Studios, server rooms and touring racks need mains power for a stack of equipment without loose strips lying behind it. We want a surge-protected power strip that takes one unit of a 19-inch rack. Installers plug equipment in at the rear and leave it there. Users want one outlet at the front for a laptop or tool.

One switch at the front turns everything on and off and shows from the front that power is on. A knee or a case pushed against the rack must not switch it off. After an overload the user restores power from the front, without tools or spare parts. The strip also clips surges and damps line noise, and a worn-out surge part must not overheat. It is used in dry rooms, without forced air. It is a mid-priced product: it has to feel solid, but cost counts.

| Need | Target or limit |
|---|---|
| Yearly volume | 20,000 |
| Rack, EIA-310, 1U | Panel 482.6 mm wide, at most 44.45 mm high; screws on 465.1 x 31.75 mm; body passes a 450 mm opening |
| Depth behind the rack face, without plugs and cord | 260 mm at most |
| Reach in front of the rack face | 20 mm at most |
| Mass with cord | 4.5 kg at most |
| Supply | 120 V, 60 Hz, 15 A in all, NEMA 5-15P plug |
| Cord | 2.4 m or longer; holds a pull of 156 N |
| Outlets, NEMA 5-15R | One at the front, seven or more at the rear |
| Plugs side by side at the rear | Up to 35 mm wide |
| Force to pull a plug out | 13 to 67 N |
| Push on a plug | 150 N |
| Push on the switch area, inward or downward | 150 N, stays on |
| Bare live metal to earth or the other pole | 2 mm or more |
| Earth path, plug to case | 0.1 ohm at most |

The designer's answer:

## What loads the strip

The unit hangs by its front ears alone, so its weight acts as a lever on them. A plug pushed in at the rear adds 150 N that pulls the ears off the rails. A plug pulled out loads one outlet with up to 67 N. Any one outlet may have to carry the full 15 A, and so may the wires that feed the row.

## Eight outlets on three straight wires

I put eight outlets in the rear wall, 44 mm apart, which leaves 9 mm between 35 mm plugs. The cord leaves at the right end of the same wall.

Linking eight outlets with short leads takes 7 x 3 = 21 leads with 42 ends. Three bare wires, each laid through a row of forked tabs, replace them all. For this the tabs of each pole must stand in a line of their own. With upright outlets, line and neutral tabs share one height, and telling them apart would take a second length of blade tab. So I turn the rear outlets a quarter: line, earth and neutral then lie at three heights, 6.35 mm apart, and both blade contacts are the same part. The front outlet stays upright.

With all three wires at one depth, the line wire would pass the earth forks at 5.15 - 3.4 = 1.75 mm, under the 2 mm limit. Longer earth tabs put the earth wire 9 mm deeper. The line wire then passes only the earth tab's narrow neck, 3 mm away.

The wires are tinned copper, 2.4 mm thick: 15 A / 4.5 mm² = 3.3 A/mm². All three are 348 mm long, so one cut length serves.

## An outlet made for those wires

Bought snap-in outlets would bring the 21 leads back. At 180,000 outlets a year, moulds and dies of our own are justified.

Each outlet is a flame-retardant polycarbonate face with a shell behind it, three contacts and a cap. The cap is welded on by ultrasound and shuts the contacts' roots in, so plug forces don't reach the solder. Two arms on the cap snap behind the panel. Their hooks overlap the wall by 0.5 mm over about 13.4 mm each, so a 67 N pull bears on them at 5 MPa. A push goes into the face's rim: 150 N / 103 mm² = 1.5 MPa. One clipped corner stops an outlet from going in the wrong way round.

The contacts are hairpins of half-hard brass, 0.91 mm thick, stamped, formed and tinned. I estimate 19 to 23 N per blade leaf and 11 N per earth leaf, still to be tested. The loosest two-blade plug then needs 4 x 19 N x 0.2 = 15 N, and the tightest three-pin plug (4 x 23 + 2 x 11) N x 0.45 = 51 N.

## A case in four panels

The tray is floor, front and rear wall in one. A cover lies on its lips, and two equal side plates carry the rack ears. Ears in one piece with the front wall would need a tray blank 482.6 mm wide in place of about 458, 5 % more sheet, and the sides would still be open.

All panels are 1.52 mm DC01 steel. The 3.8 kg unit puts 37.3 N x 112 mm / 2 on each ear, or 66 N on a screw across the 31.75 mm pitch. A 150 N push at the end outlet adds another 66 N. With the ear taken as clamped at both ends, the stress at its bend is about 132 N x 12.3 mm / 2 / 8.4 mm³ = 97 MPa. In 1 mm sheet the same sum gives about 200 MPa, even for the lighter case, and soft DC01 can yield at 140 MPa.

The tray has many cut-outs and six bends, so it is turret-punched and folded on a press brake. Cover and side plates come from progressive dies. Extruded collars give the M3 threads 2.8 mm of length in the thin sheet. All four are powder coated, but paint insulates, so the earth bond's faces are masked: the spots under the toothed washers, the countersinks and the threads.

## Keeping knees off the switch

A bought, lit rocker switch with a built-in 15 A thermal breaker does three jobs in one cut-out: switching, showing that power is on, and resetting after an overload.

Sinking it into the panel would take an extra pan, and a hinged steel cover would hide the lamp. I put two equal steel loops across it instead, 18 mm apart. The bars' inner sides stand 13.1 mm out and the rocker's tips reach 6.7 mm, so a flat object stops well short.

A single bar across the middle would let a case's corner past it, onto the lower half, which switches off. Between two bars, a right-angled corner gets only 18 mm / 2 - 1.41 x 1.9 mm = 6.3 mm behind their centre lines. These stand 15 mm out, so the corner stops at 8.7 mm, 2 mm short of the rocker. A fingertip reaches the lower half through the 14.2 mm gap, and the upper half above both bars.

Each loop is 3.8 mm S355 rod with upset feet. A downward push of 150 N on one of them gives 150 N x 13.8 mm / 2 / 5.0 mm³ = 207 MPa where the drilled legs leave the feet.

## Surge board, cord and earth

A 60 x 90 mm board, drawn without its components, carries a varistor with its own thermal fuse, a noise capacitor and its bleed resistor. It stands on four standoffs over an insulating sheet, between the switch and the rear row. There are 32 mm behind it and 60 mm in front for leads.

The cord is a 2.74 m, 14 AWG type with a moulded plug. A bought bushing snaps into the rear wall, squeezes the 9.6 mm jacket in a 9 mm bore and kinks it by 2 mm. The cord's earth core has its own nut on an M4 stud, and a second ring above it feeds the earth wire.

## Order of assembly

1. Drop the contacts into the shells and weld on the caps.
2. Clinch standoffs and stud into the tray; snap in outlets and switch; screw on the two guard loops.
3. Lay the three wires into the forks, pinch and solder.
4. Press in the bushing with the cord.
5. Stick down the insulating sheet; screw on the board with its leads soldered in.
6. Fit the earth rings, connect the switch, the three wires and the front outlet, and tie that outlet's leads to two bridges in the floor.
7. Screw on the cover, then the side plates; test, and stick on the name strip.

## Check against the brief

- **Rack:** met. The panel is 482.6 x 43.66 mm (height limit 44.45 mm), the slots are on 465.1 x 31.75 mm, and the body is 443.6 mm wide over its screw heads, for a 450 mm opening.
- **Depth:** met, 232 mm of 260 mm with the bushing.
- **Reach in front:** met, 16.9 mm of 20 mm at the guard loops.
- **Mass:** met, about 3.8 kg of 4.5 kg with the cord.
- **Supply:** to be tested. Plug and breaker are rated for 15 A, but the temperature rise at full load is not known.
- **Cord:** length met: 2.74 m less about 0.2 m inside the case leaves 2.5 m, over the 2.4 m asked. The bushing is rated at exactly 156 N, without reserve, so the pull is to be tested.
- **Outlets and plug width:** met, one front and eight rear outlets (seven asked), 44 mm apart for 35 mm plugs.
- **Plug withdrawal:** to be tested; 15 to 51 N by estimate.
- **Push on a plug:** to be tested; rim and ears hold by calculation.
- **Push on the switch area:** to be tested. By calculation a flat object and a case's right-angled corner both stop short of the rocker, the corner by 2 mm. The rods hold, but their M2 screws and the panel round their feet are not calculated, so they are to be tested at 150 N, also with a soft knee form and with a corner pushed in between the bars.
- **Live spacing:** met between the pieces: 2.6 mm at the tightest place, inside the outlet from a blade tab to the earth contact, and still over 2.2 mm with their play used up. The soldered ends are to be tested; the surge board's tracks and parts aren't in the model yet and must be laid out to the 2 mm.
- **Earth path:** to be tested. The cord's core gives about 23 milliohms before the joints.
- **Surges and noise:** not shown. Varistor, fuse and capacitor are to be chosen, then clipping, damping and the heat of a worn-out varistor tested.
- **Volume:** the processes suit 20,000 a year; cost is not yet worked out.

Some weak spots stay open, and the buyer is still to be asked about them. When the varistor's fuse opens, the outlets stay live and nothing shows that surge protection is gone; a front lamp fed from behind that fuse would show it. One switch-breaker serves all nine outlets, so one overload darkens the whole rack. Nothing inside can be serviced in the rack. Something slimmer than the gap between the guard's bars, such as a tool's handle, can still switch the strip off, as a finger does. If the 150 N push is meant to cover that, the switch needs a clear hinged cover.

design.py (build123d, millimetres) builds the pieces and their assembly, and ends with product, the parts list, where each made piece names the folder of its shop programs. Its other words: bodies: what moves as one, the first standing still; joins: how the copies of a body hold; joints: a tree, each at 0 in the pose drawn; holds_by: the pair that keeps a setting, or hand, or load; flexible: thin and springy; stops: copies that meet at the end of a range; cables: drawn only; order: each copy with the way it comes from, and how far; show: about six seconds of the product at work; stands: false if it is held, hung or bolted down; mounted: what a wall, door or bench holds; in_place: wound, tied or threaded where it sits; yearly: how many are made in a year; spec: the ratings, loads, sizes and flows of such a product; tools: tool points with their payload.

FILE: design.py
"""1U rack power strip: 120 V 15 A, one front and eight rear outlets, lit switch-breaker, surge board."""
from collections import namedtuple
from math import cos, radians, sin, sqrt

from build123d import *


# Rack face: EIA-310, 19 inch, 1U
PANEL_W, PANEL_H = 482.6, 43.66
RACK_PITCH_X, RACK_PITCH_Z = 465.1, 31.75
RACK_SLOT_L, RACK_SLOT_W = 10, 7.1
MID = PANEL_H / 2

# Case
WIDTH, RELIEF, EAR_R = 435, 3, 0.8  # between the side plates; notches at the tray's corners; corners of the ears
T, BEND_R, DEPTH = 1.52, 1.2, 224  # 16 gauge steel
LIP, FLANGE_H = 14, 14  # the cover lies on the lips, the side plates on the flanges
COVER_SLOT, COVER_PLAY = 2, 1  # the cover's bend reliefs, and its play between the lips
SCREW_Y, SCREW_Z = (-85, 0, 85), 9  # case screws
LIP_SCREWS = [(x, s * (DEPTH / 2 - SCREW_Z)) for x in (-150, 0, 150) for s in (-1, 1)]  # tie the walls to the cover and earth it
SINK_D, SINK_HEAD = 6.2, 6  # their countersinks and heads
BARE_D = 8  # the earth bond: each toothed washer sits on a spot that is masked from the coat
M3, M3_CLEAR, COLLAR_H = 3, 4, 1.3  # the clearance takes up the coat and the scatter of three bends
COAT_ROOM, WALL_GRIP = 0.2, 1.8  # added to the cut-outs; bought parts are ordered to catch behind the coated wall, 1.68 thick
FRONT, REAR, WALL_H, EAR = -DEPTH / 2, DEPTH / 2, PANEL_H - T, (PANEL_W - WIDTH) / 2
COVER_L, COVER_FLANGE_L = DEPTH - 2 * (BEND_R + T), DEPTH - 2 * (LIP + COVER_PLAY)

# Front
OUTLET_X, SWITCH_X = -175, 180
STRIP_X, STRIP_L, STRIP_H, FILM_T, FILM_R = 43.5, 239, 13, 0.5, 0.5
GUARD_D, GUARD_SPAN, GUARD_OUT, GUARD_R, GUARD_Z = 3.8, 26, 15, 6.4, (24, 6)  # on the rod's centre line; between the two bars a right-angled corner stops 2 mm short of the rocker
FOOT_D, FOOT_H = 6, 1.2  # the rod's upset ends
M2, M2_CORE, M2_CLEAR, GUARD_TAP, GUARD_DRILL = 2, 1.6, 2.6, 5.4, 6.6  # its tapped ends

# Rear
REAR_COUNT, REAR_PITCH = 8, 44
REAR_X = [OUTLET_X + i * REAR_PITCH for i in range(REAR_COUNT)]
CORD_X, CORD_D = SWITCH_X, 9.6  # SJT 14/3
BUSH_HOLE, BUSH_FLATS, BUSH_HEAD, BUSH_OUT, BUSH_IN = 19, 16.8, 22.4, 8, 9
BUSH_BORE, BUSH_KINK, BUSH_BARB = 9, 2, 0.8

# Outlet face: NEMA 5-15R, with a shell behind it that houses the contacts
FACE, FACE_T, LEAD_IN = 28, 3, 0.7
BLADE_X, PIN_Y = 12.7 / 2, 11.9 / 2
SLOT_W, LINE_SLOT, NEUTRAL_SLOT, EARTH_HOLE = 2.2, 7.2, 8.7, 5.4
SPIGOT, SPIGOT_H, KEY = 25.8, 1, 1.8  # one corner of spigot and cut-out is clipped, so that an outlet goes in one way only
OUTLET_CUT, PLAY = SPIGOT + COAT_ROOM + 0.1, 0.2
SHELL_W, SHELL_H, SHELL_D, SHELL_R, RIB, DRAFT = 22.5, 23.6, 19.6, 1.2, 1.2, 0.5  # at the shell's open end
BLADE_ROOM, EARTH_ROOM, ROOM_PLAY, ROOM_R, LEDGE = 7.8, 10.8, 0.6, 0.4, 0.6  # a contact's root lies under a ledge at each end of its room

# Outlet base: a cap with two snap arms. Its skirt locates it on the shell's end, and a ridge round its floor melts into the weld
BASE_W, BASE_H, BASE_R, FLOOR, SKIRT = 25, 25.6, 2.3, 3, 2
RIDGE_W, RIDGE_H, RIDGE_IN = 0.55, 0.4, 0.1  # energy director, so far inside the shell's outline
ARM_W, HEEL, BARB, SECOND_BARB = 14, 0.5, 0.5, 0.4  # the heel stays in the cut-out and bears on its edge
SNAP_THIN, SNAP_THICK = 1.85, 2.15  # the first step catches behind the coated wall, the second behind one at its thickest
ARM_NOSE = OUTLET_CUT / 2 + BARB + SECOND_BARB

# Contacts and buses
CONTACT_T, CONTACT_R = 0.91, 0.75  # half-hard brass strip, and the radius of its bends
Contact = namedtuple("Contact", "root width lean throat eye")  # root: the flat between the leaves; eye: the tab's length to the bus
BLADE = Contact(4.3, 8, 12, 0.3, 8)  # a leaf presses a 1.4 to 1.65 blade with 19 to 23 N
EARTH = Contact(4.5, 4.8, 5, 3.6, 17)  # 11 N a leaf, and its lips stand foremost; the long tab keeps the earth bus clear of the other two
FLARE_L, FLARE_OUT = 3, 30
NECK_W, FORK_L, TINE, FORK_SLOT = BLADE.root, 8.5, 3, 2.5  # the neck carries 15 A
FORK_W = NECK_W + FORK_SLOT
POLES = {"line": (BLADE, BLADE_X, PIN_Y), "neutral": (BLADE, -BLADE_X, PIN_Y), "earth": (EARTH, 0, -PIN_Y)}
BUS_D, BUS_OVER = 2.4, 20  # the ends, where leads are wrapped on, lie beyond all tabs
BUS_L = REAR_X[-1] - REAR_X[0] + 2 * BUS_OVER

# Switch-breaker
BEZEL_W, BEZEL_H, BEZEL_T = 15, 31, 2.5
ROCKER_W, ROCKER_R, TILT = 10, 10.5, 12
SWITCH_CUT_W, SWITCH_CUT_H, SWITCH_D, PIVOT_Z, ROCKER_HEEL = 12.4, 28, 24, -1.5, 2
SPADE_W, SPADE_T, SPADE_L, SPADE_Y = 6.35, 0.8, 10, (9, 0, -9)  # quick-connect tabs: line, load, lamp
PUSH_ON_L, PUSH_ON_GRIP = 20, 8

# Surge board
BOARD_X, BOARD_Y, BOARD_W, BOARD_L, BOARD_T = 110, -5, 60, 90, 1.6
BOARD_HOLES, BOARD_HOLE_D, WIRE_HOLE_D = [(x, y) for x in (-24, 24) for y in (-39, 39)], 3.2, 2.4
PADS = {"line in": (-15, -24), "line out": (-15, 24), "neutral in": (21, 24), "neutral out": (10, 24), "neutral lamp": (15, -24)}
STANDOFF_D, STANDOFF_H = 4.2, 8
STANDOFFS = [(BOARD_X + x, BOARD_Y + y) for x, y in BOARD_HOLES]
INSULATOR_W, INSULATOR_L, INSULATOR_R, INSULATOR_HOLE = BOARD_W + 10, BOARD_L + 10, 3, 4.6

# Earth stud and ties
STUD_X, STUD_Y, M4, STUD_L = 185, 45, 4, 12
NUT_H, RING_T, RING_L, BARREL_D, M2_WASHER_T, M3_WASHER_T, M4_WASHER_T = 3.2, 0.8, 12, 4, 0.3, 0.4, 0.5
RING_Z = (T + M4_WASHER_T, T + M4_WASHER_T + RING_T + NUT_H)
BRIDGE_L, BRIDGE_W, BRIDGE_H = 18, 6, 3  # the front outlet's three leads are tied to bridges in the floor
BRIDGES = [(-190, y) for y in (40, -40)]
WIRE_D, BUNDLE_D, BUNDLE_Z, TIE_W, TIE_T = 3, 6.5, T + BRIDGE_H + 2.4, 2.5, 1

# Plug: NEMA 5-15P
PLUG_W, PLUG_H, PLUG_OFF, PLUG_BODY, PLUG_RELIEF = 26, 27, 5.2, 26, 20
PLUG_AT = (-60, REAR + 60, PLUG_W / 2)

UP = (Align.CENTER, Align.CENTER, Align.MIN)
DOWN = (Align.CENTER, Align.CENTER, Align.MAX)


def section(corners, thick=T, radius=BEND_R):
    """Section of bent sheet, from the corners of its middle line."""
    with BuildSketch() as sketch:
        with BuildLine():
            FilletPolyline(corners, radius=radius + thick / 2)
        trace(line_width=thick)
    return sketch.sketch


def double_d(more):
    """The bushing's hole, so much larger across."""
    with BuildSketch() as sketch:
        Circle((BUSH_HOLE + more) / 2)
        Rectangle(2 * BUSH_HOLE, BUSH_FLATS + more, mode=Mode.INTERSECT)
    return sketch.sketch


def keyed_square(side):
    """Corners of an outlet's spigot or cut-out."""
    h = side / 2
    return [(-h, -h), (h, -h), (h, h - KEY), (h - KEY, h), (-h, h)]


def flanged_plate(length):
    """A plate with a flange at each side, whose tapped collars take the case screws."""
    x = (WIDTH - T) / 2
    with BuildPart() as plate:
        with BuildSketch(Plane.XZ):
            add(section([(-x, FLANGE_H), (-x, T / 2), (x, T / 2), (x, FLANGE_H)]))
        extrude(amount=length / 2, both=True)
        with Locations(*[Location((s * WIDTH / 2, y, SCREW_Z), (0, -s * 90, 0)) for s in (-1, 1) for y in SCREW_Y]):
            Cylinder((M3 + T) / 2, T + COLLAR_H, align=UP)
            Cylinder(M3 / 2, T + COLLAR_H, align=UP, mode=Mode.SUBTRACT)
    return plate.part


def make_tray():
    y, z = REAR - T / 2, WALL_H - T / 2
    ramp = [(BRIDGE_L / 2 - BRIDGE_H, BRIDGE_H + T / 2), (BRIDGE_L / 2, T / 2), (BRIDGE_L / 2 + T, T / 2)]
    with BuildPart() as tray:
        with BuildSketch(Plane.YZ):
            add(section([(FRONT + LIP, z), (-y, z), (-y, T / 2), (y, T / 2), (y, z), (REAR - LIP, z)]))
        extrude(amount=WIDTH / 2, both=True)
        with GridLocations(WIDTH, 0, 2, 1):
            Box(2 * RELIEF, DEPTH, RELIEF, align=UP, mode=Mode.SUBTRACT)
        add(flanged_plate(DEPTH - 2 * RELIEF))
        with Locations(*[(*at, WALL_H) for at in LIP_SCREWS]):
            Cylinder((M3 + T) / 2, T + COLLAR_H, align=DOWN)
            Cylinder(M3 / 2, T + COLLAR_H, align=DOWN, mode=Mode.SUBTRACT)
        with BuildSketch(*[Plane(place) for place in OUTLETS]):
            Polygon(keyed_square(OUTLET_CUT), align=None)
        extrude(amount=-T, mode=Mode.SUBTRACT)
        with BuildSketch(Plane.XZ.offset(-FRONT)):  # front wall
            with Locations((SWITCH_X, MID)):
                Rectangle(SWITCH_CUT_W + COAT_ROOM, SWITCH_CUT_H + COAT_ROOM)
            with Locations(*[(SWITCH_X + s * GUARD_SPAN / 2, z) for z in GUARD_Z for s in (-1, 1)]):
                Circle(M2_CLEAR / 2)
        extrude(amount=-T, mode=Mode.SUBTRACT)
        with BuildSketch(Plane.XZ.offset(-REAR)):  # rear wall
            with Locations((CORD_X, MID)):
                add(double_d(COAT_ROOM))
        extrude(amount=T, mode=Mode.SUBTRACT)
        with Locations(*STANDOFFS):
            Hole(STANDOFF_D / 2)
        with Locations((STUD_X, STUD_Y)):
            Hole(M4 / 2)
        with Locations(*BRIDGES):
            Box(BRIDGE_W, BRIDGE_L, T, align=UP, mode=Mode.SUBTRACT)
        with BuildSketch(*[Plane.YZ.shift_origin((0, y, 0)).offset(x) for x, y in BRIDGES]):
            add(section([(-u, v) for u, v in reversed(ramp)] + ramp, radius=0.3))
        extrude(amount=BRIDGE_W / 2, both=True)
    return tray.part


def make_cover():
    with BuildPart() as cover:
        with BuildSketch():
            Rectangle(WIDTH, COVER_L)
            with GridLocations(WIDTH, 0, 2, 1):
                Rectangle(2 * RELIEF, COVER_FLANGE_L + 2 * COVER_SLOT, mode=Mode.SUBTRACT)
        extrude(amount=T)
        add(flanged_plate(COVER_FLANGE_L))
        with Locations(*[Location(at, (180, 0, 0)) for at in LIP_SCREWS]):
            CounterSinkHole(M3_CLEAR / 2, SINK_D / 2, counter_sink_angle=90)
    return cover.part


def make_side_plate():
    with BuildPart() as plate:
        with BuildSketch(Plane.YZ):
            add(section([(FRONT + T / 2, EAR), (FRONT + T / 2, T / 2), (REAR, T / 2)]))
        extrude(amount=MID, both=True)
        fillet(plate.edges().filter_by(Axis.Y).group_by(Axis.Z)[-1] + plate.edges().filter_by(Axis.Z).group_by(Axis.Y)[-1], EAR_R)
        with BuildSketch(Plane.XZ.offset(-FRONT)):  # EIA-310 slots
            with Locations((0, (RACK_PITCH_X - WIDTH) / 2)), GridLocations(RACK_PITCH_Z, 0, 2, 1):
                SlotOverall(RACK_SLOT_L, RACK_SLOT_W, rotation=90)
        extrude(amount=-T, mode=Mode.SUBTRACT)
        with Locations(*[(s * (MID - SCREW_Z), y) for s in (-1, 1) for y in SCREW_Y]):
            Hole(M3_CLEAR / 2)
    return plate.part


def root_end(c):
    """A contact's root is flat so far to each side of its middle; then the tab bends down."""
    return c.width / 2 + ROOM_PLAY + LEDGE


def tab_y(c):
    return -root_end(c) - CONTACT_R - CONTACT_T / 2


def leaf_length(c):
    """The straight of a leaf that brings it from the root bend to the throat."""
    r, lean = CONTACT_R + CONTACT_T / 2, radians(c.lean)
    return (c.root / 2 + r * (2 * cos(lean) - 1) - (c.throat + CONTACT_T) / 2) / sin(lean)


def make_outlet_face():
    inner_x, inner_y = BLADE_X + BLADE_ROOM / 2, PIN_Y + BLADE.width / 2 + ROOM_PLAY
    blade_rib, earth_rib = (PIN_Y - c.width / 2 - ROOM_PLAY - RIB / 2 for c in (BLADE, EARTH))
    with BuildPart() as face:
        with BuildSketch():
            RectangleRounded(FACE, FACE, 0.8)
        extrude(amount=FACE_T, taper=2 * DRAFT)
        chamfer(face.faces().sort_by(Axis.Z)[-1].edges(), 0.4)
        with BuildSketch() as spigot:
            Polygon(keyed_square(SPIGOT), align=None)
            fillet(spigot.vertices(), 0.5)
        extrude(amount=-SPIGOT_H)
        with BuildSketch(Plane.XY.offset(-SHELL_D)):
            RectangleRounded(SHELL_W, SHELL_H, SHELL_R)
        extrude(amount=SHELL_D, taper=-DRAFT)
        with BuildSketch(Plane.XY.offset(-SHELL_D)) as rooms:  # a room for each contact, and four that core the rest out
            Rectangle(2 * inner_x, 2 * inner_y)
            with Locations((0, blade_rib), (0, -earth_rib)):
                Rectangle(SHELL_W, RIB, mode=Mode.SUBTRACT)
            for x, y in ((BLADE_X - (BLADE_ROOM + RIB) / 2, blade_rib + inner_y / 2), ((EARTH_ROOM + RIB) / 2, -earth_rib - inner_y / 2)):
                with Locations((-x, y), (x, y)):
                    Rectangle(RIB, inner_y, mode=Mode.SUBTRACT)
            with Locations((0, LEDGE - PIN_Y - root_end(EARTH))):  # the ledge on the earth contact's tab side
                Rectangle(2 * RIB, inner_y, align=(Align.CENTER, Align.MAX), mode=Mode.SUBTRACT)
            fillet(rooms.vertices(), ROOM_R)
        extrude(amount=SHELL_D, taper=DRAFT, mode=Mode.SUBTRACT)
        for c, x, y in POLES.values():  # seats: the base shuts each contact's root in without end play
            with Locations((x, y + root_end(c) + PLAY / 2, -SHELL_D)):
                Box(NECK_W + PLAY, 2 * (root_end(c) + CONTACT_T), CONTACT_T, align=(Align.CENTER, Align.MAX, Align.MIN), mode=Mode.SUBTRACT)
        with BuildSketch():  # NEMA 5-15R
            with Locations((-BLADE_X, PIN_Y)):
                Rectangle(SLOT_W, NEUTRAL_SLOT)
            with Locations((BLADE_X, PIN_Y)):
                Rectangle(SLOT_W, LINE_SLOT)
            with Locations((0, -PIN_Y)):
                Circle(EARTH_HOLE / 2)
                Rectangle(EARTH_HOLE, EARTH_HOLE / 2, align=(Align.CENTER, Align.MAX))
        extrude(amount=FACE_T, mode=Mode.SUBTRACT)
        chamfer(face.faces().sort_by(Axis.Z)[-1].inner_wires().edges(), LEAD_IN)
    return face.part


def make_outlet_base():
    edge, top, first, second = OUTLET_CUT / 2, SHELL_D - SPIGOT_H - PLAY, SHELL_D - SNAP_THIN, SHELL_D - SNAP_THICK
    with BuildPart() as base:
        with BuildSketch(Plane.XZ):  # snap arms
            Polygon((BASE_W / 2, 0), (ARM_NOSE, second), (edge + BARB, second), (edge + BARB, first), (edge, first), (edge, top),
                    (edge - HEEL, top), ((SHELL_W + PLAY) / 2, SKIRT), (0, SKIRT), (0, 0), align=None)
            mirror(about=Plane.YZ)
        extrude(amount=ARM_W / 2, both=True)
        with BuildSketch(Plane.YZ):
            Trapezoid(ARM_W, SHELL_D, 90 - 2 * DRAFT, align=(Align.CENTER, Align.MIN))
        extrude(amount=FACE, both=True, mode=Mode.INTERSECT)
        with BuildSketch() as outline:
            RectangleRounded(BASE_W, BASE_H, BASE_R)
        extrude(amount=-FLOOR, taper=2 * DRAFT)
        extrude(outline.sketch, amount=SKIRT)
        with BuildSketch():
            RectangleRounded(SHELL_W + PLAY, SHELL_H + PLAY, SHELL_R)
        extrude(amount=SKIRT, mode=Mode.SUBTRACT)
        for inset, taper, mode in ((RIDGE_IN, 30, Mode.ADD), (RIDGE_IN + RIDGE_W, -30, Mode.SUBTRACT)):  # energy director
            with BuildSketch():
                RectangleRounded(SHELL_W - 2 * inset, SHELL_H - 2 * inset, SHELL_R - inset)
            extrude(amount=RIDGE_H, taper=taper, mode=mode)
        for c, x, y in POLES.values():  # a slot for each tab, and a slope under its bend
            with Locations((x, y + tab_y(c))):
                Box(FORK_W + PLAY, CONTACT_T + PLAY, 2 * FLOOR, mode=Mode.SUBTRACT)
            with BuildSketch(Plane.YZ.offset(x)):
                with Locations((y + tab_y(c) + CONTACT_T / 2, 0)):
                    Polygon((0, 0), (0, -CONTACT_R), (CONTACT_R, 0), align=None)
            extrude(amount=(NECK_W + PLAY) / 2, both=True, mode=Mode.SUBTRACT)
    return base.part


def contact(c):
    """A hairpin with flared lips. Its root runs out into an ear on one side and into a forked solder tab on the other."""
    t, r = CONTACT_T, CONTACT_R + CONTACT_T / 2
    with BuildPart() as clip:
        with BuildSketch(Plane.XZ):
            with BuildLine():
                root = Line((0, t / 2), (c.root / 2, t / 2))
                bend = JernArc(root @ 1, root % 1, r, 90 + c.lean)
                leaf = PolarLine(bend @ 1, leaf_length(c), 90 + c.lean)
                throat = JernArc(leaf @ 1, leaf % 1, r, -c.lean - FLARE_OUT)
                PolarLine(throat @ 1, FLARE_L, 90 - FLARE_OUT)
            trace(line_width=t)
            mirror(about=Plane.YZ)
        extrude(amount=c.width / 2, both=True)
        with BuildSketch(Plane.YZ):
            add(section([(root_end(c), t / 2), (tab_y(c), t / 2), (tab_y(c), FORK_L - TINE - c.eye)], t, CONTACT_R))
        extrude(amount=NECK_W / 2, both=True)
        with BuildSketch(Plane.XZ.offset(-tab_y(c))):
            with Locations((0, -c.eye - TINE)):
                Rectangle(FORK_W, FORK_L, align=(Align.CENTER, Align.MIN))
                SlotCenterToCenter(2 * TINE, FORK_SLOT, rotation=90, mode=Mode.SUBTRACT)
        extrude(amount=t / 2, both=True)
    return clip.part


def make_blade_contact():
    return contact(BLADE)


def make_earth_contact():
    return contact(EARTH)


def make_bus_wire():
    with BuildPart() as wire:
        Cylinder(BUS_D / 2, BUS_L, align=UP)
    return wire.part


def make_guard():
    x = GUARD_SPAN / 2
    with BuildPart() as guard:
        with BuildLine(Plane.XZ):
            FilletPolyline((-x, 0), (-x, GUARD_OUT), (x, GUARD_OUT), (x, 0), radius=GUARD_R)
        with BuildSketch():
            with Locations((-x, 0)):
                Circle(GUARD_D / 2)
        sweep()
        with GridLocations(GUARD_SPAN, 0, 2, 1):
            Cylinder(FOOT_D / 2, FOOT_H, align=UP)
            Cylinder(M2 / 2, GUARD_TAP, align=UP, mode=Mode.SUBTRACT)
            Cylinder(M2_CORE / 2, GUARD_DRILL, align=UP, mode=Mode.SUBTRACT)
    return guard.part


def make_name_strip():
    with BuildPart() as strip:
        with BuildSketch():
            RectangleRounded(STRIP_L, STRIP_H, FILM_R)
        extrude(amount=FILM_T)
    return strip.part


def make_insulator():
    with BuildPart() as sheet:
        with BuildSketch():
            RectangleRounded(INSULATOR_W, INSULATOR_L, INSULATOR_R)
            with Locations(*BOARD_HOLES):
                Circle(INSULATOR_HOLE / 2, mode=Mode.SUBTRACT)
        extrude(amount=FILM_T)
    return sheet.part


def make_surge_board():
    with BuildPart() as board:
        with BuildSketch():
            Rectangle(BOARD_W, BOARD_L)
            with Locations(*BOARD_HOLES):
                Circle(BOARD_HOLE_D / 2, mode=Mode.SUBTRACT)
            with Locations(*PADS.values()):
                Circle(WIRE_HOLE_D / 2, mode=Mode.SUBTRACT)
        extrude(amount=BOARD_T)
    return board.part


# Bought parts


def make_switch_housing():
    end = SWITCH_CUT_H / 2
    well = ROCKER_HEEL * cos(radians(TILT)) + sqrt(ROCKER_R**2 - ROCKER_HEEL**2) * sin(radians(TILT))
    with BuildPart() as housing:
        with BuildSketch():
            RectangleRounded(BEZEL_W, BEZEL_H, 1)
        extrude(amount=BEZEL_T)
        chamfer(housing.faces().sort_by(Axis.Z)[-1].edges(), 0.7)
        Box(SWITCH_CUT_W - 0.1, SWITCH_CUT_H - 0.1, SWITCH_D, align=DOWN)
        with BuildSketch(Plane.YZ):  # snap wedges
            Polygon((end - 0.2, -WALL_GRIP), (end - 0.2, -SWITCH_D / 2), (end + 0.7, -WALL_GRIP), align=None)
            mirror(about=Plane.YZ)
        extrude(amount=3, both=True)
        with BuildSketch(Plane.YZ):  # the well's floor stops the rocker both ways
            with Locations((0, PIVOT_Z)):
                Circle(ROCKER_R + 0.15)
            with Locations((0, PIVOT_Z - well)):
                Rectangle(BEZEL_H, BEZEL_H, align=(Align.CENTER, Align.MIN), mode=Mode.INTERSECT)
        extrude(amount=ROCKER_W / 2 + 0.15, both=True, mode=Mode.SUBTRACT)
        with Locations((0, 0, PIVOT_Z)):
            Cylinder(1.05, ROCKER_W + 1.4, rotation=(0, 90, 0), mode=Mode.SUBTRACT)
        with Locations(*[(0, y, -SWITCH_D) for y in SPADE_Y]):
            Box(SPADE_W, SPADE_T, SPADE_L, align=DOWN)
    return housing.part


def make_switch_rocker():
    with BuildPart() as rocker:
        with BuildSketch(Plane.YZ) as profile:
            Circle(ROCKER_R)
            with Locations((0, -ROCKER_HEEL)):
                Rectangle(BEZEL_H, BEZEL_H, align=(Align.CENTER, Align.MIN), mode=Mode.INTERSECT)
            with Locations((0, 30.5)):
                Circle(25, mode=Mode.SUBTRACT)  # hollow for the fingertip
            fillet(profile.vertices().sort_by(Axis.Y)[-2:], 0.8)
        extrude(amount=ROCKER_W / 2, both=True)
        Cylinder(1, ROCKER_W + 1.2, rotation=(0, 90, 0))
    return rocker.part


def make_push_on():
    with BuildPart() as terminal:
        with BuildSketch():
            RectangleRounded(9, 4.5, 1)
        extrude(amount=-PUSH_ON_L / 2)
        Cylinder(2.2, PUSH_ON_L, align=DOWN)
        Box(SPADE_W + 0.1, SPADE_T - 0.04, PUSH_ON_GRIP, align=DOWN, mode=Mode.SUBTRACT)  # rolled edges pinch the tab; metal and sleeve are one solid
    return terminal.part

def make_bushing():
    with BuildPart() as bushing:
        with BuildSketch():
            add(double_d(BUSH_HEAD - BUSH_HOLE))
        extrude(amount=BUSH_OUT)
        fillet(bushing.faces().sort_by(Axis.Z)[-1].edges(), 0.8)
        with BuildSketch():  # the neck fills the coated hole, which keeps the halves shut
            add(double_d(0))
        extrude(amount=-WALL_GRIP)
        with BuildSketch(Plane.XY.offset(-WALL_GRIP)):  # snaps behind the wall
            add(double_d(2 * BUSH_BARB))
        extrude(amount=WALL_GRIP - BUSH_IN, taper=10)
        for y, z in ((0, -BUSH_IN), (BUSH_KINK, -2), (BUSH_KINK, 1), (0, BUSH_OUT)):  # the bore squeezes and kinks the cord
            with BuildSketch(Plane.XY.offset(z)):
                with Locations((0, y)):
                    Circle(BUSH_BORE / 2)
        loft(ruled=True, mode=Mode.SUBTRACT)
        Box(2 * BUSH_HOLE, 0.3, BUSH_IN, align=DOWN, mode=Mode.SUBTRACT)  # split between the halves
        Box(BUSH_HEAD, 0.3, BUSH_OUT, align=(Align.MAX, Align.CENTER, Align.MIN), mode=Mode.SUBTRACT)
    return bushing.part


def make_plug_body():
    with BuildPart() as body:
        with BuildSketch():
            RectangleRounded(PLUG_W, PLUG_H, 8)
        extrude(amount=5)
        with BuildSketch(Plane.XY.offset(5)):
            RectangleRounded(PLUG_W, PLUG_H, 8)
        with BuildSketch(Plane.XY.offset(PLUG_BODY)):
            RectangleRounded(CORD_D + 7, CORD_D + 5, 6)
        loft()
        Cylinder(CORD_D / 2 + 1, PLUG_BODY + PLUG_RELIEF, align=UP)
        with Locations(*[(0, 0, PLUG_BODY + z) for z in range(3, PLUG_RELIEF, 4)]):
            Cylinder(CORD_D / 2 + 2, 2.4)  # ribs of the bend relief
    return body.part


def make_plug_pins():
    with BuildPart() as pins:
        with Locations((0, PLUG_OFF)), GridLocations(2 * BLADE_X, 0, 2, 1):
            Box(1.52, 6.35, 17.5, align=DOWN)
        chamfer(pins.faces().group_by(Axis.Z)[0].edges(), 0.5)
        with Locations((0, PLUG_OFF - 2 * PIN_Y)):
            Cylinder(4.75 / 2, 20.6, align=DOWN)
        fillet(pins.faces().sort_by(Axis.Z)[0].edges(), 1.9)
    return pins.part


def make_ring_terminal():
    with BuildPart() as ring:
        with BuildSketch():
            Circle(4.25)
            Rectangle(RING_L - 4, 3.4, align=(Align.MIN, Align.CENTER))
            Circle(2.15, mode=Mode.SUBTRACT)
        extrude(amount=RING_T)
        with BuildSketch(Plane.YZ.offset(RING_L)):
            with Locations((0, BARREL_D / 2)):
                Circle(BARREL_D / 2)
                Circle(BARREL_D / 2 - RING_T, mode=Mode.SUBTRACT)
        extrude(amount=-5)
    return ring.part


def make_pan_screw():
    with BuildPart() as screw:
        Cylinder(2.8, 2.4, align=UP)
        fillet(screw.faces().sort_by(Axis.Z)[-1].edges(), 1.2)
        Cylinder(M3 / 2, 6, align=DOWN)
        with Locations((0, 0, 1)), PolarLocations(0, 2, angular_range=180):
            Box(3, 0.75, 1.4, align=UP, mode=Mode.SUBTRACT)
    return screw.part


def make_cover_screw():
    head = (SINK_D - M3_CLEAR) / 2
    with BuildPart() as screw:
        Cone(SINK_HEAD / 2 - head, SINK_HEAD / 2, head, align=DOWN)
        Cylinder(M3 / 2, 6, align=DOWN)
        with PolarLocations(0, 2, angular_range=180):
            Box(2.6, 0.75, head, align=DOWN, mode=Mode.SUBTRACT)
    return screw.part


def make_guard_screw():
    with BuildPart() as screw:
        Cylinder(1.9, M2, align=UP)
        Cylinder(M2 / 2, 6, align=DOWN)
        with BuildSketch(Plane.XY.offset(M2)):
            RegularPolygon(0.75, 6, major_radius=False)
        extrude(amount=-1, mode=Mode.SUBTRACT)
    return screw.part


def make_cable_tie():
    with BuildPart() as tie:
        with BuildSketch(Plane.XZ):
            for more, mode in ((TIE_T, Mode.ADD), (0, Mode.SUBTRACT)):  # round the bundle and under the bridge
                Circle(BUNDLE_D / 2 + more, mode=mode)
                Rectangle(BUNDLE_D + 2 * more, BUNDLE_Z - BRIDGE_H + more, align=(Align.CENTER, Align.MAX), mode=mode)
        extrude(amount=TIE_W / 2, both=True)
        with Locations((0, 0, BUNDLE_D / 2)):
            Box(5, 4.7, 3.6, align=UP)
    return tie.part


def toothed_washer(bore, outside, thick):
    with BuildPart() as washer:
        with BuildSketch():
            Circle(outside / 2)
            Circle(bore / 2, mode=Mode.SUBTRACT)
            with PolarLocations(outside / 2, 8):
                Rectangle(outside / 5, outside / 8, mode=Mode.SUBTRACT)
        extrude(amount=thick)
    return washer.part


def make_nut():
    with BuildPart() as nut:
        with BuildSketch():
            RegularPolygon(3.5, 6, major_radius=False)
            Circle(M4 / 2, mode=Mode.SUBTRACT)
        extrude(amount=NUT_H)
    return nut.part


def make_standoff():
    # Self-clinching; the head that lies flush in the floor is left out
    with BuildPart() as standoff:
        Cylinder(STANDOFF_D / 2, STANDOFF_H, align=UP)
        Hole(M3 / 2)
    return standoff.part


def make_stud():
    # Self-clinching; the ribbed head that lies flush in the floor is left out
    with BuildPart() as stud:
        Cylinder(M4 / 2, STUD_L, align=UP)
        chamfer(stud.faces().sort_by(Axis.Z)[-1].edges(), 0.45)
    return stud.part


# Places
def on_front(x, z=MID):
    return Location((x, FRONT, z), (90, 0, 0))


# The rear outlets lie on their sides, so that each pole's tabs stand in one straight row
OUTLETS = [on_front(OUTLET_X)] + [Plane((x, REAR, MID), x_dir=(0, 0, 1), z_dir=(0, 1, 0)).location for x in REAR_X]
BASE = Pos(0, 0, -SHELL_D)
SEATS = {pole: BASE * Pos(x, y) for pole, (c, x, y) in POLES.items()}
EYES = {pole: SEATS[pole] * Location((0, tab_y(c), -c.eye), (-90, 0, 0)) for pole, (c, x, y) in POLES.items()}
BUSES = {pole: OUTLETS[1] * eye * Pos(0, 0, -BUS_OVER) for pole, eye in EYES.items()}
SWITCH = on_front(SWITCH_X)
PUSH_ONS = [SWITCH * Pos(0, y, PUSH_ON_GRIP - SWITCH_D - SPADE_L) for y in SPADE_Y]
SIDES = [Location((s * WIDTH / 2, 0, MID), (0, s * 90, 0)) for s in (-1, 1)]
CASE_SCREWS = [side * Pos(s * (MID - SCREW_Z), y, T) for side in SIDES for s in (-1, 1) for y in SCREW_Y]
GUARD_SCREWS = [Location((SWITCH_X + s * GUARD_SPAN / 2, FRONT + T, z), (-90, 0, 0)) for z in GUARD_Z for s in (-1, 1)]
BOARD_SCREWS = [Pos(x, y, STANDOFF_H + BOARD_T) for x, y in STANDOFFS]
RINGS = [Location((STUD_X, STUD_Y, z), (0, 0, turn)) for z, turn in zip(RING_Z, (90, 150))]
PLUG = Location(PLUG_AT, (0, 90, 0))

if __name__ == "__main__":
    side_plate, guard, face, base = make_side_plate(), make_guard(), make_outlet_face(), make_outlet_base()
    blade_contact, earth_contact, bus_wire = make_blade_contact(), make_earth_contact(), make_bus_wire()
    push_on, ring, nut, standoff = make_push_on(), make_ring_terminal(), make_nut(), make_standoff()
    m3_screw, cover_screw, m2_screw, tie = make_pan_screw(), make_cover_screw(), make_guard_screw(), make_cable_tie()
    m2_washer, m3_washer, m4_washer = toothed_washer(2.2, 4.5, M2_WASHER_T), toothed_washer(3.2, 6, M3_WASHER_T), toothed_washer(4.3, 8, M4_WASHER_T)
    assembly = Compound(children=[
        Location() * make_tray(),  # Tray-1
        Location((0, 0, PANEL_H), (180, 0, 0)) * make_cover(),  # Cover-1
        *[Pos(x, y, PANEL_H - (SINK_D - SINK_HEAD) / 2) * cover_screw for x, y in LIP_SCREWS],  # Cover screw
        *[place * side_plate for place in SIDES],  # Side plate
        *[place * m3_washer for place in CASE_SCREWS],  # Toothed washer
        *[place * Pos(0, 0, M3_WASHER_T) * m3_screw for place in CASE_SCREWS],  # Case screw
        *[place * face for place in OUTLETS],  # Outlet face
        *[place * BASE * base for place in OUTLETS],  # Outlet base
        *[place * SEATS[pole] * blade_contact for pole in ("line", "neutral") for place in OUTLETS],  # Blade contact
        *[place * SEATS["earth"] * earth_contact for place in OUTLETS],  # Earth contact
        BUSES["line"] * bus_wire,  # Line bus-1
        BUSES["neutral"] * bus_wire,  # Neutral bus-1
        BUSES["earth"] * bus_wire,  # Earth bus-1
        SWITCH * make_switch_housing(),  # Switch housing-1
        SWITCH * Location((0, 0, PIVOT_Z), (-TILT, 0, 0)) * make_switch_rocker(),  # Switch rocker-1
        *[place * push_on for place in PUSH_ONS],  # Push-on terminal
        *[on_front(SWITCH_X, z) * guard for z in GUARD_Z],  # Guard
        *[place * m2_washer for place in GUARD_SCREWS],  # Guard washer
        *[place * Pos(0, 0, M2_WASHER_T) * m2_screw for place in GUARD_SCREWS],  # Guard screw
        on_front(STRIP_X) * make_name_strip(),  # Name strip-1
        Pos(BOARD_X, BOARD_Y, T) * make_insulator(),  # Insulator-1
        *[Pos(x, y) * standoff for x, y in STANDOFFS],  # Standoff
        Pos(BOARD_X, BOARD_Y, STANDOFF_H) * make_surge_board(),  # Surge board-1
        *[place * m3_washer for place in BOARD_SCREWS],  # Board washer
        *[place * Pos(0, 0, M3_WASHER_T) * m3_screw for place in BOARD_SCREWS],  # Board screw
        Pos(STUD_X, STUD_Y) * make_stud(),  # Earth stud-1
        *[Pos(STUD_X, STUD_Y, z) * m4_washer for z in (T, RING_Z[1] + RING_T)],  # Earth washer
        *[place * ring for place in RINGS],  # Ring terminal
        *[Pos(STUD_X, STUD_Y, z) * nut for z in (RING_Z[0] + RING_T, RING_Z[1] + RING_T + M4_WASHER_T)],  # Earth nut
        *[Pos(x, y, BUNDLE_Z) * tie for x, y in BRIDGES],  # Cable tie
        Location((CORD_X, REAR, MID), (-90, 0, 0)) * make_bushing(),  # Strain relief bushing-1
        PLUG * make_plug_body(),  # Mains plug-1
        PLUG * make_plug_pins(),  # Mains plug pins-1
    ])


def copies(name, last, first=1):
    return [f"{name}-{i}" for i in range(first, last + 1)]


def put(names, way, travel=30):
    return {"put": names, "from": way, "travel": travel}


def lead(colour, *stations, d=WIRE_D):
    """An insulated 14 AWG wire, or the cord, through (point, direction) stations."""
    return {"d": d, "finish": f"{colour} plastic", "through": [["case", list(point), list(way)] for point, way in stations]}


def pad(name, way):
    return (BOARD_X + PADS[name][0], BOARD_Y + PADS[name][1], STANDOFF_H + BOARD_T), way


def tied(angle):
    """Stations of one of the three leads in the bundle."""
    off = Vector(WIRE_D / sqrt(3), 0).rotate(Axis.Z, angle)
    return [((x + off.X, y, BUNDLE_Z + off.Y), AHEAD) for x, y in BRIDGES]


def spot(place, x=0, y=0, z=0):
    return (place * Pos(x, y, z)).position


LEFT, RIGHT, AHEAD, BACK, ABOVE, BELOW = (-1, 0, 0), (1, 0, 0), (0, -1, 0), (0, 1, 0), (0, 0, 1), (0, 0, -1)
N = len(OUTLETS)
CONTACTS = {"line": copies("Blade contact", N), "neutral": copies("Blade contact", 2 * N, N + 1), "earth": copies("Earth contact", N)}
JACKET_END = Vector(CORD_X, REAR - BUSH_IN - 8, MID)
SPADES = [spot(place, z=-PUSH_ON_L) for place in PUSH_ONS]
BARRELS = [spot(place, RING_L, 0, BARREL_D / 2) for place in RINGS]
SWITCH_NAME = "lit rocker switch with thermal circuit breaker, 1-pole, 15 A, 125 V, neon lamp, cut-out 28 x 12.4, panel 1.6"
PLUG_NAME = "NEMA mains plug 5-15P, 2.74 m cord SJT 14/3, 15 A"
STEEL = {"material": "steel DC01", "finish": "#1c1c1e paint"}
PLASTIC = {"material": "PC V0", "finish": "#333436 plastic"}
BUS = {"folder": "bus_wire", "material": "copper", "finish": "tin"}

product = {
    "name": "1U rack power strip, nine outlets",
    "yearly": 20000,
    "pieces": {
        "Tray": {"folder": "tray", **STEEL},
        "Cover": {"folder": "cover", **STEEL},
        "Side plate": {"folder": "side_plate", **STEEL},
        "Outlet face": {"folder": "outlet_face", **PLASTIC},
        "Outlet base": {"folder": "outlet_base", **PLASTIC},
        "Blade contact": {"folder": "blade_contact", "material": "brass C260", "finish": "tin"},
        "Earth contact": {"folder": "earth_contact", "material": "brass C260", "finish": "tin"},
        "Line bus": BUS, "Neutral bus": BUS, "Earth bus": BUS,
        "Guard": {"folder": "guard", "material": "structural steel S355", "finish": STEEL["finish"]},
        "Name strip": {"folder": "name_strip", "material": "PC", "finish": "#050505 plastic"},
        "Insulator": {"folder": "insulator", "material": "PC V0", "finish": "white plastic"},
        "Surge board": {"folder": "surge_board", "material": "FR4", "finish": "green plastic"},
        "Switch housing": {"bought": SWITCH_NAME, "material": "pa66", "finish": "#2a2a2c plastic", "grams": 12},
        "Switch rocker": {"bought": SWITCH_NAME, "material": "pc", "finish": "#e01818 plastic", "grams": 2},
        "Push-on terminal": {"bought": "insulated push-on crimp terminal 6.35 x 0.8, 1.5-2.5 mm2", "material": "brass, tinned", "finish": "blue plastic", "grams": 1},
        "Ring terminal": {"bought": "crimp ring terminal M4, bare, 1.5-2.5 mm2", "material": "copper, tinned", "finish": "tin", "grams": 0.7},
        "Strain relief bushing": {"bought": "strain relief bushing, hole 19 x 16.8, round cord 9.6, panel 1.6, holds 156 N", "material": "pa6", "finish": "black plastic", "grams": 4},
        "Mains plug": {"bought": PLUG_NAME, "material": "pvc", "finish": "black plastic", "grams": 20},  # without the cord's 400 g
        "Mains plug pins": {"bought": PLUG_NAME, "material": "brass", "finish": "brass", "grams": 7},
        "Case screw": {"bought": "ISO7045 M3x6"},
        "Cover screw": {"bought": "countersunk screw M3x6, cross recess, undercut head 6 x 1.1", "material": "steel", "finish": "zinc steel", "grams": 0.4,
                        "threads": [{"male": True, "d": M3, "pitch": 0.5, "from": [0, 0, -1.1], "to": [0, 0, -6]}]},
        "Board screw": {"bought": "ISO7045 M3x6"},
        "Guard screw": {"bought": "ISO4762 M2x6"},
        "Toothed washer": {"bought": "toothed lock washer DIN 6797 A 3.2", "material": "spring steel", "finish": "zinc steel", "grams": 0.05},
        "Board washer": {"bought": "toothed lock washer DIN 6797 A 3.2", "material": "spring steel", "finish": "zinc steel", "grams": 0.05},
        "Guard washer": {"bought": "toothed lock washer DIN 6797 A 2.2", "material": "spring steel", "finish": "zinc steel", "grams": 0.03},
        "Earth washer": {"bought": "toothed lock washer DIN 6797 A 4.3", "material": "spring steel", "finish": "zinc steel", "grams": 0.1},
        "Cable tie": {"bought": "cable tie 2.5 x 100, nylon, 80 N", "material": "pa66", "finish": "white plastic", "grams": 0.3, "flexible": True},
        "Earth nut": {"bought": "ISO4032 M4"},
        "Earth stud": {"bought": "STUD M4x12"},
        "Standoff": {"bought": "STANDOFF M3x8"},
    },
    "bodies": {"case": ["Tray-1"], "rocker": ["Switch rocker-1"]},
    "joins": [
        *[[f"Outlet face-{i}", f"Outlet base-{i}", "weld"] for i in range(1, N + 1)],  # ultrasonic
        *[[name, "Tray-1", "snap"] for name in copies("Outlet base", N) + ["Switch housing-1", "Strain relief bushing-1"]],
        *[[name, f"{pole.title()} bus-1", "solder"] for pole, names in CONTACTS.items() for name in names[1:]],  # by iron, after the tines are pinched over the wire; they are drawn open
        *[[name, "Tray-1", "press"] for name in copies("Standoff", 4) + ["Earth stud-1"]],  # clinched: the sheet flows into a groove under the head
        *[[name, "Switch housing-1", "press"] for name in copies("Push-on terminal", 3)],  # a spring grip that pulls off again
        *[[name, "Tray-1", "tie"] for name in copies("Cable tie", 2)],
        ["Name strip-1", "Tray-1", "glue"], ["Insulator-1", "Tray-1", "glue"],  # self-adhesive
    ],
    "joints": [{"name": "rocker", "type": "hinge", "on": "case", "moves": "rocker", "at": spot(SWITCH, z=PIVOT_Z), "axis": RIGHT,
                "range": [0, 2 * TILT], "holds_by": ["Switch rocker-1", "Switch housing-1"]}],  # 0 is on; the switch's own over-centre spring holds it
    "stops": [{"joint": "rocker", "at": end, "between": ["Switch rocker-1", "Switch housing-1"]} for end in (0, 2 * TILT)],
    "cables": [
        # The cord is drawn short of its 2.74 m, and straight where the bushing kinks it
        lead("black", (spot(PLUG, z=PLUG_BODY + PLUG_RELIEF), RIGHT), ((CORD_X - 70, PLUG_AT[1], CORD_D / 2), RIGHT),
             ((CORD_X, REAR + BUSH_OUT, MID), AHEAD), (JACKET_END, AHEAD), d=CORD_D),
        # Its cores: line to the breaker, neutral to the board, earth to the stud
        lead("black", (JACKET_END + (2, 0, 1.5), AHEAD), ((CORD_X + 8, 0, 32), AHEAD), (SPADES[0], AHEAD)),
        lead("white", (JACKET_END + (-2, 0, 1.5), AHEAD), ((158, 45, 30), (-1, -1, 0)), pad("neutral in", BELOW)),
        lead("green", (JACKET_END + (0, 0, -2), AHEAD), ((203, 76, 10), AHEAD), (BARRELS[0], AHEAD)),
        # Breaker and its lamp to the board
        lead("black", (SPADES[1], BACK), ((135, -47, 32), LEFT), pad("line in", BELOW)),
        lead("white", (SPADES[2], BACK), ((152, -38, 22), (-1, 0.5, 0)), pad("neutral lamp", BELOW)),
        # Feeds of the three buses; a lead that is drawn butting on a bus is wrapped round its last 6 mm and soldered
        lead("black", pad("line out", ABOVE), ((130, 50, 34), (1, 0.5, 0)), ((163, 72, 30), BACK), (spot(BUSES["line"], z=BUS_L), LEFT)),
        lead("white", pad("neutral out", ABOVE), ((140, 48, 22), (1, 1, 0)), ((163, 72, 13), BACK), (spot(BUSES["neutral"], z=BUS_L), LEFT)),
        lead("green", (BARRELS[1], (-0.87, 0.5, 0)), ((156, 66, 21), BACK), (spot(BUSES["earth"], z=BUS_L), LEFT)),
        # From their other ends to the front outlet: hooked round the forks and soldered
        lead("black", (spot(BUSES["line"]), LEFT), ((-203, 70, 28), AHEAD), *tied(90), ((-174, -68, 32), (0.3, -1, 0.3)), (spot(OUTLETS[0] * EYES["line"]), BELOW)),
        lead("white", (spot(BUSES["neutral"]), LEFT), ((-201, 72, 12), AHEAD), *tied(210), ((-187, -72, 30), (0.3, -1, 0.3)),
             (spot(OUTLETS[0] * EYES["neutral"]), BELOW)),
        lead("green", (spot(BUSES["earth"]), LEFT), ((-208, 64, 18), (0.6, -1, 0)), *tied(330), ((-178, -66, 19), (0.3, -1, 0)),
             (spot(OUTLETS[0] * EYES["earth"]), BELOW)),
    ],
    "order": [
        *[{"group": f"outlet {i + 1}", "steps": [{"put": [f"Outlet face-{i + 1}"]}, put([names[i] for names in CONTACTS.values()], way, 40),
                                                put([f"Outlet base-{i + 1}"], way, 50)]} for i, way in enumerate([BACK] + [AHEAD] * REAR_COUNT)],
        {"put": ["Tray-1"]},
        put(copies("Standoff", 4) + ["Earth stud-1"], BELOW),
        *[put([f"@outlet {i + 1}"], way, 50) for i, way in enumerate([AHEAD] + [BACK] * REAR_COUNT)],
        put(["Switch housing-1", "Switch rocker-1"], AHEAD, 40),
        put(copies("Guard", 2), AHEAD), put(copies("Guard washer", 4), BACK), put(copies("Guard screw", 4), BACK),
        # The tray stands on its rear wall while the buses are laid into the forks
        put(["Line bus-1", "Neutral bus-1"], AHEAD), put(["Earth bus-1"], AHEAD),
        # The bushing is closed round the cord and goes in with it; the plug is on the cord from the start
        put(["Strain relief bushing-1"], BACK), put(["Mains plug-1", "Mains plug pins-1"], ABOVE),
        # The cord's neutral and the leads are soldered into the board before it is screwed down
        put(["Insulator-1"], ABOVE, 50), put(["Surge board-1"], ABOVE, 50), put(copies("Board washer", 4), ABOVE), put(copies("Board screw", 4), ABOVE),
        *[put([name], ABOVE) for name in ("Earth washer-1", "Ring terminal-1", "Earth nut-1", "Ring terminal-2", "Earth washer-2", "Earth nut-2")],
        put(copies("Push-on terminal", 3), BACK),
        {"put": copies("Cable tie", 2), "in_place": "tied"},
        put(["Cover-1"], ABOVE, 120), put(copies("Cover screw", len(LIP_SCREWS)), ABOVE),
        *[put(names, way) for i, way in enumerate((LEFT, RIGHT))
          for names in ([f"Side plate-{i + 1}"], copies("Toothed washer", 6 * i + 6, 6 * i + 1), copies("Case screw", 6 * i + 6, 6 * i + 1))],
        put(["Name strip-1"], AHEAD),
    ],
    "show": [{"light": True, "seconds": 1}, {"move": {"rocker": 2 * TILT}, "seconds": 0.8}, {"light": False, "seconds": 1.5},
             {"move": {"rocker": 0}, "seconds": 0.8}, {"light": True, "seconds": 2}],
    "stands": False,
    "mounted": copies("Side plate", 2),
    "spec": {
        "volts": 120, "watts": 1800,  # passed on to the outlets; the strip itself loses under 8 W
        "size": [PANEL_W, None, PANEL_H], "grams": 3400,  # without the cord
        "loads": [{"on": "Outlet face-1", "newtons": 67, "way": AHEAD}, {"on": "Outlet face-5", "newtons": 150, "way": AHEAD},  # a plug out, a plug in
                  {"on": "Strain relief bushing-1", "newtons": 156, "way": BACK}, {"on": "Guard-1", "newtons": 150, "way": BACK},
                  {"on": "Guard-1", "newtons": 150, "way": BELOW}],
        "mates": [["Side plate-1", "rack 19 1U"], ["Outlet face-1", "NEMA 5-15R"], ["Mains plug pins-1", "NEMA 5-15P"]],
        "swap": {"pull": AHEAD, "grip": "Side plate-1", "tools": True},  # unplugged first; the four screws that are undone are the rack's
        "amps": {"Line bus-1": 15, "Neutral bus-1": 15, "Blade contact-2": 15},
        "live": {name: 120 for name in ["Line bus-1", *CONTACTS["line"]]},
    },
}
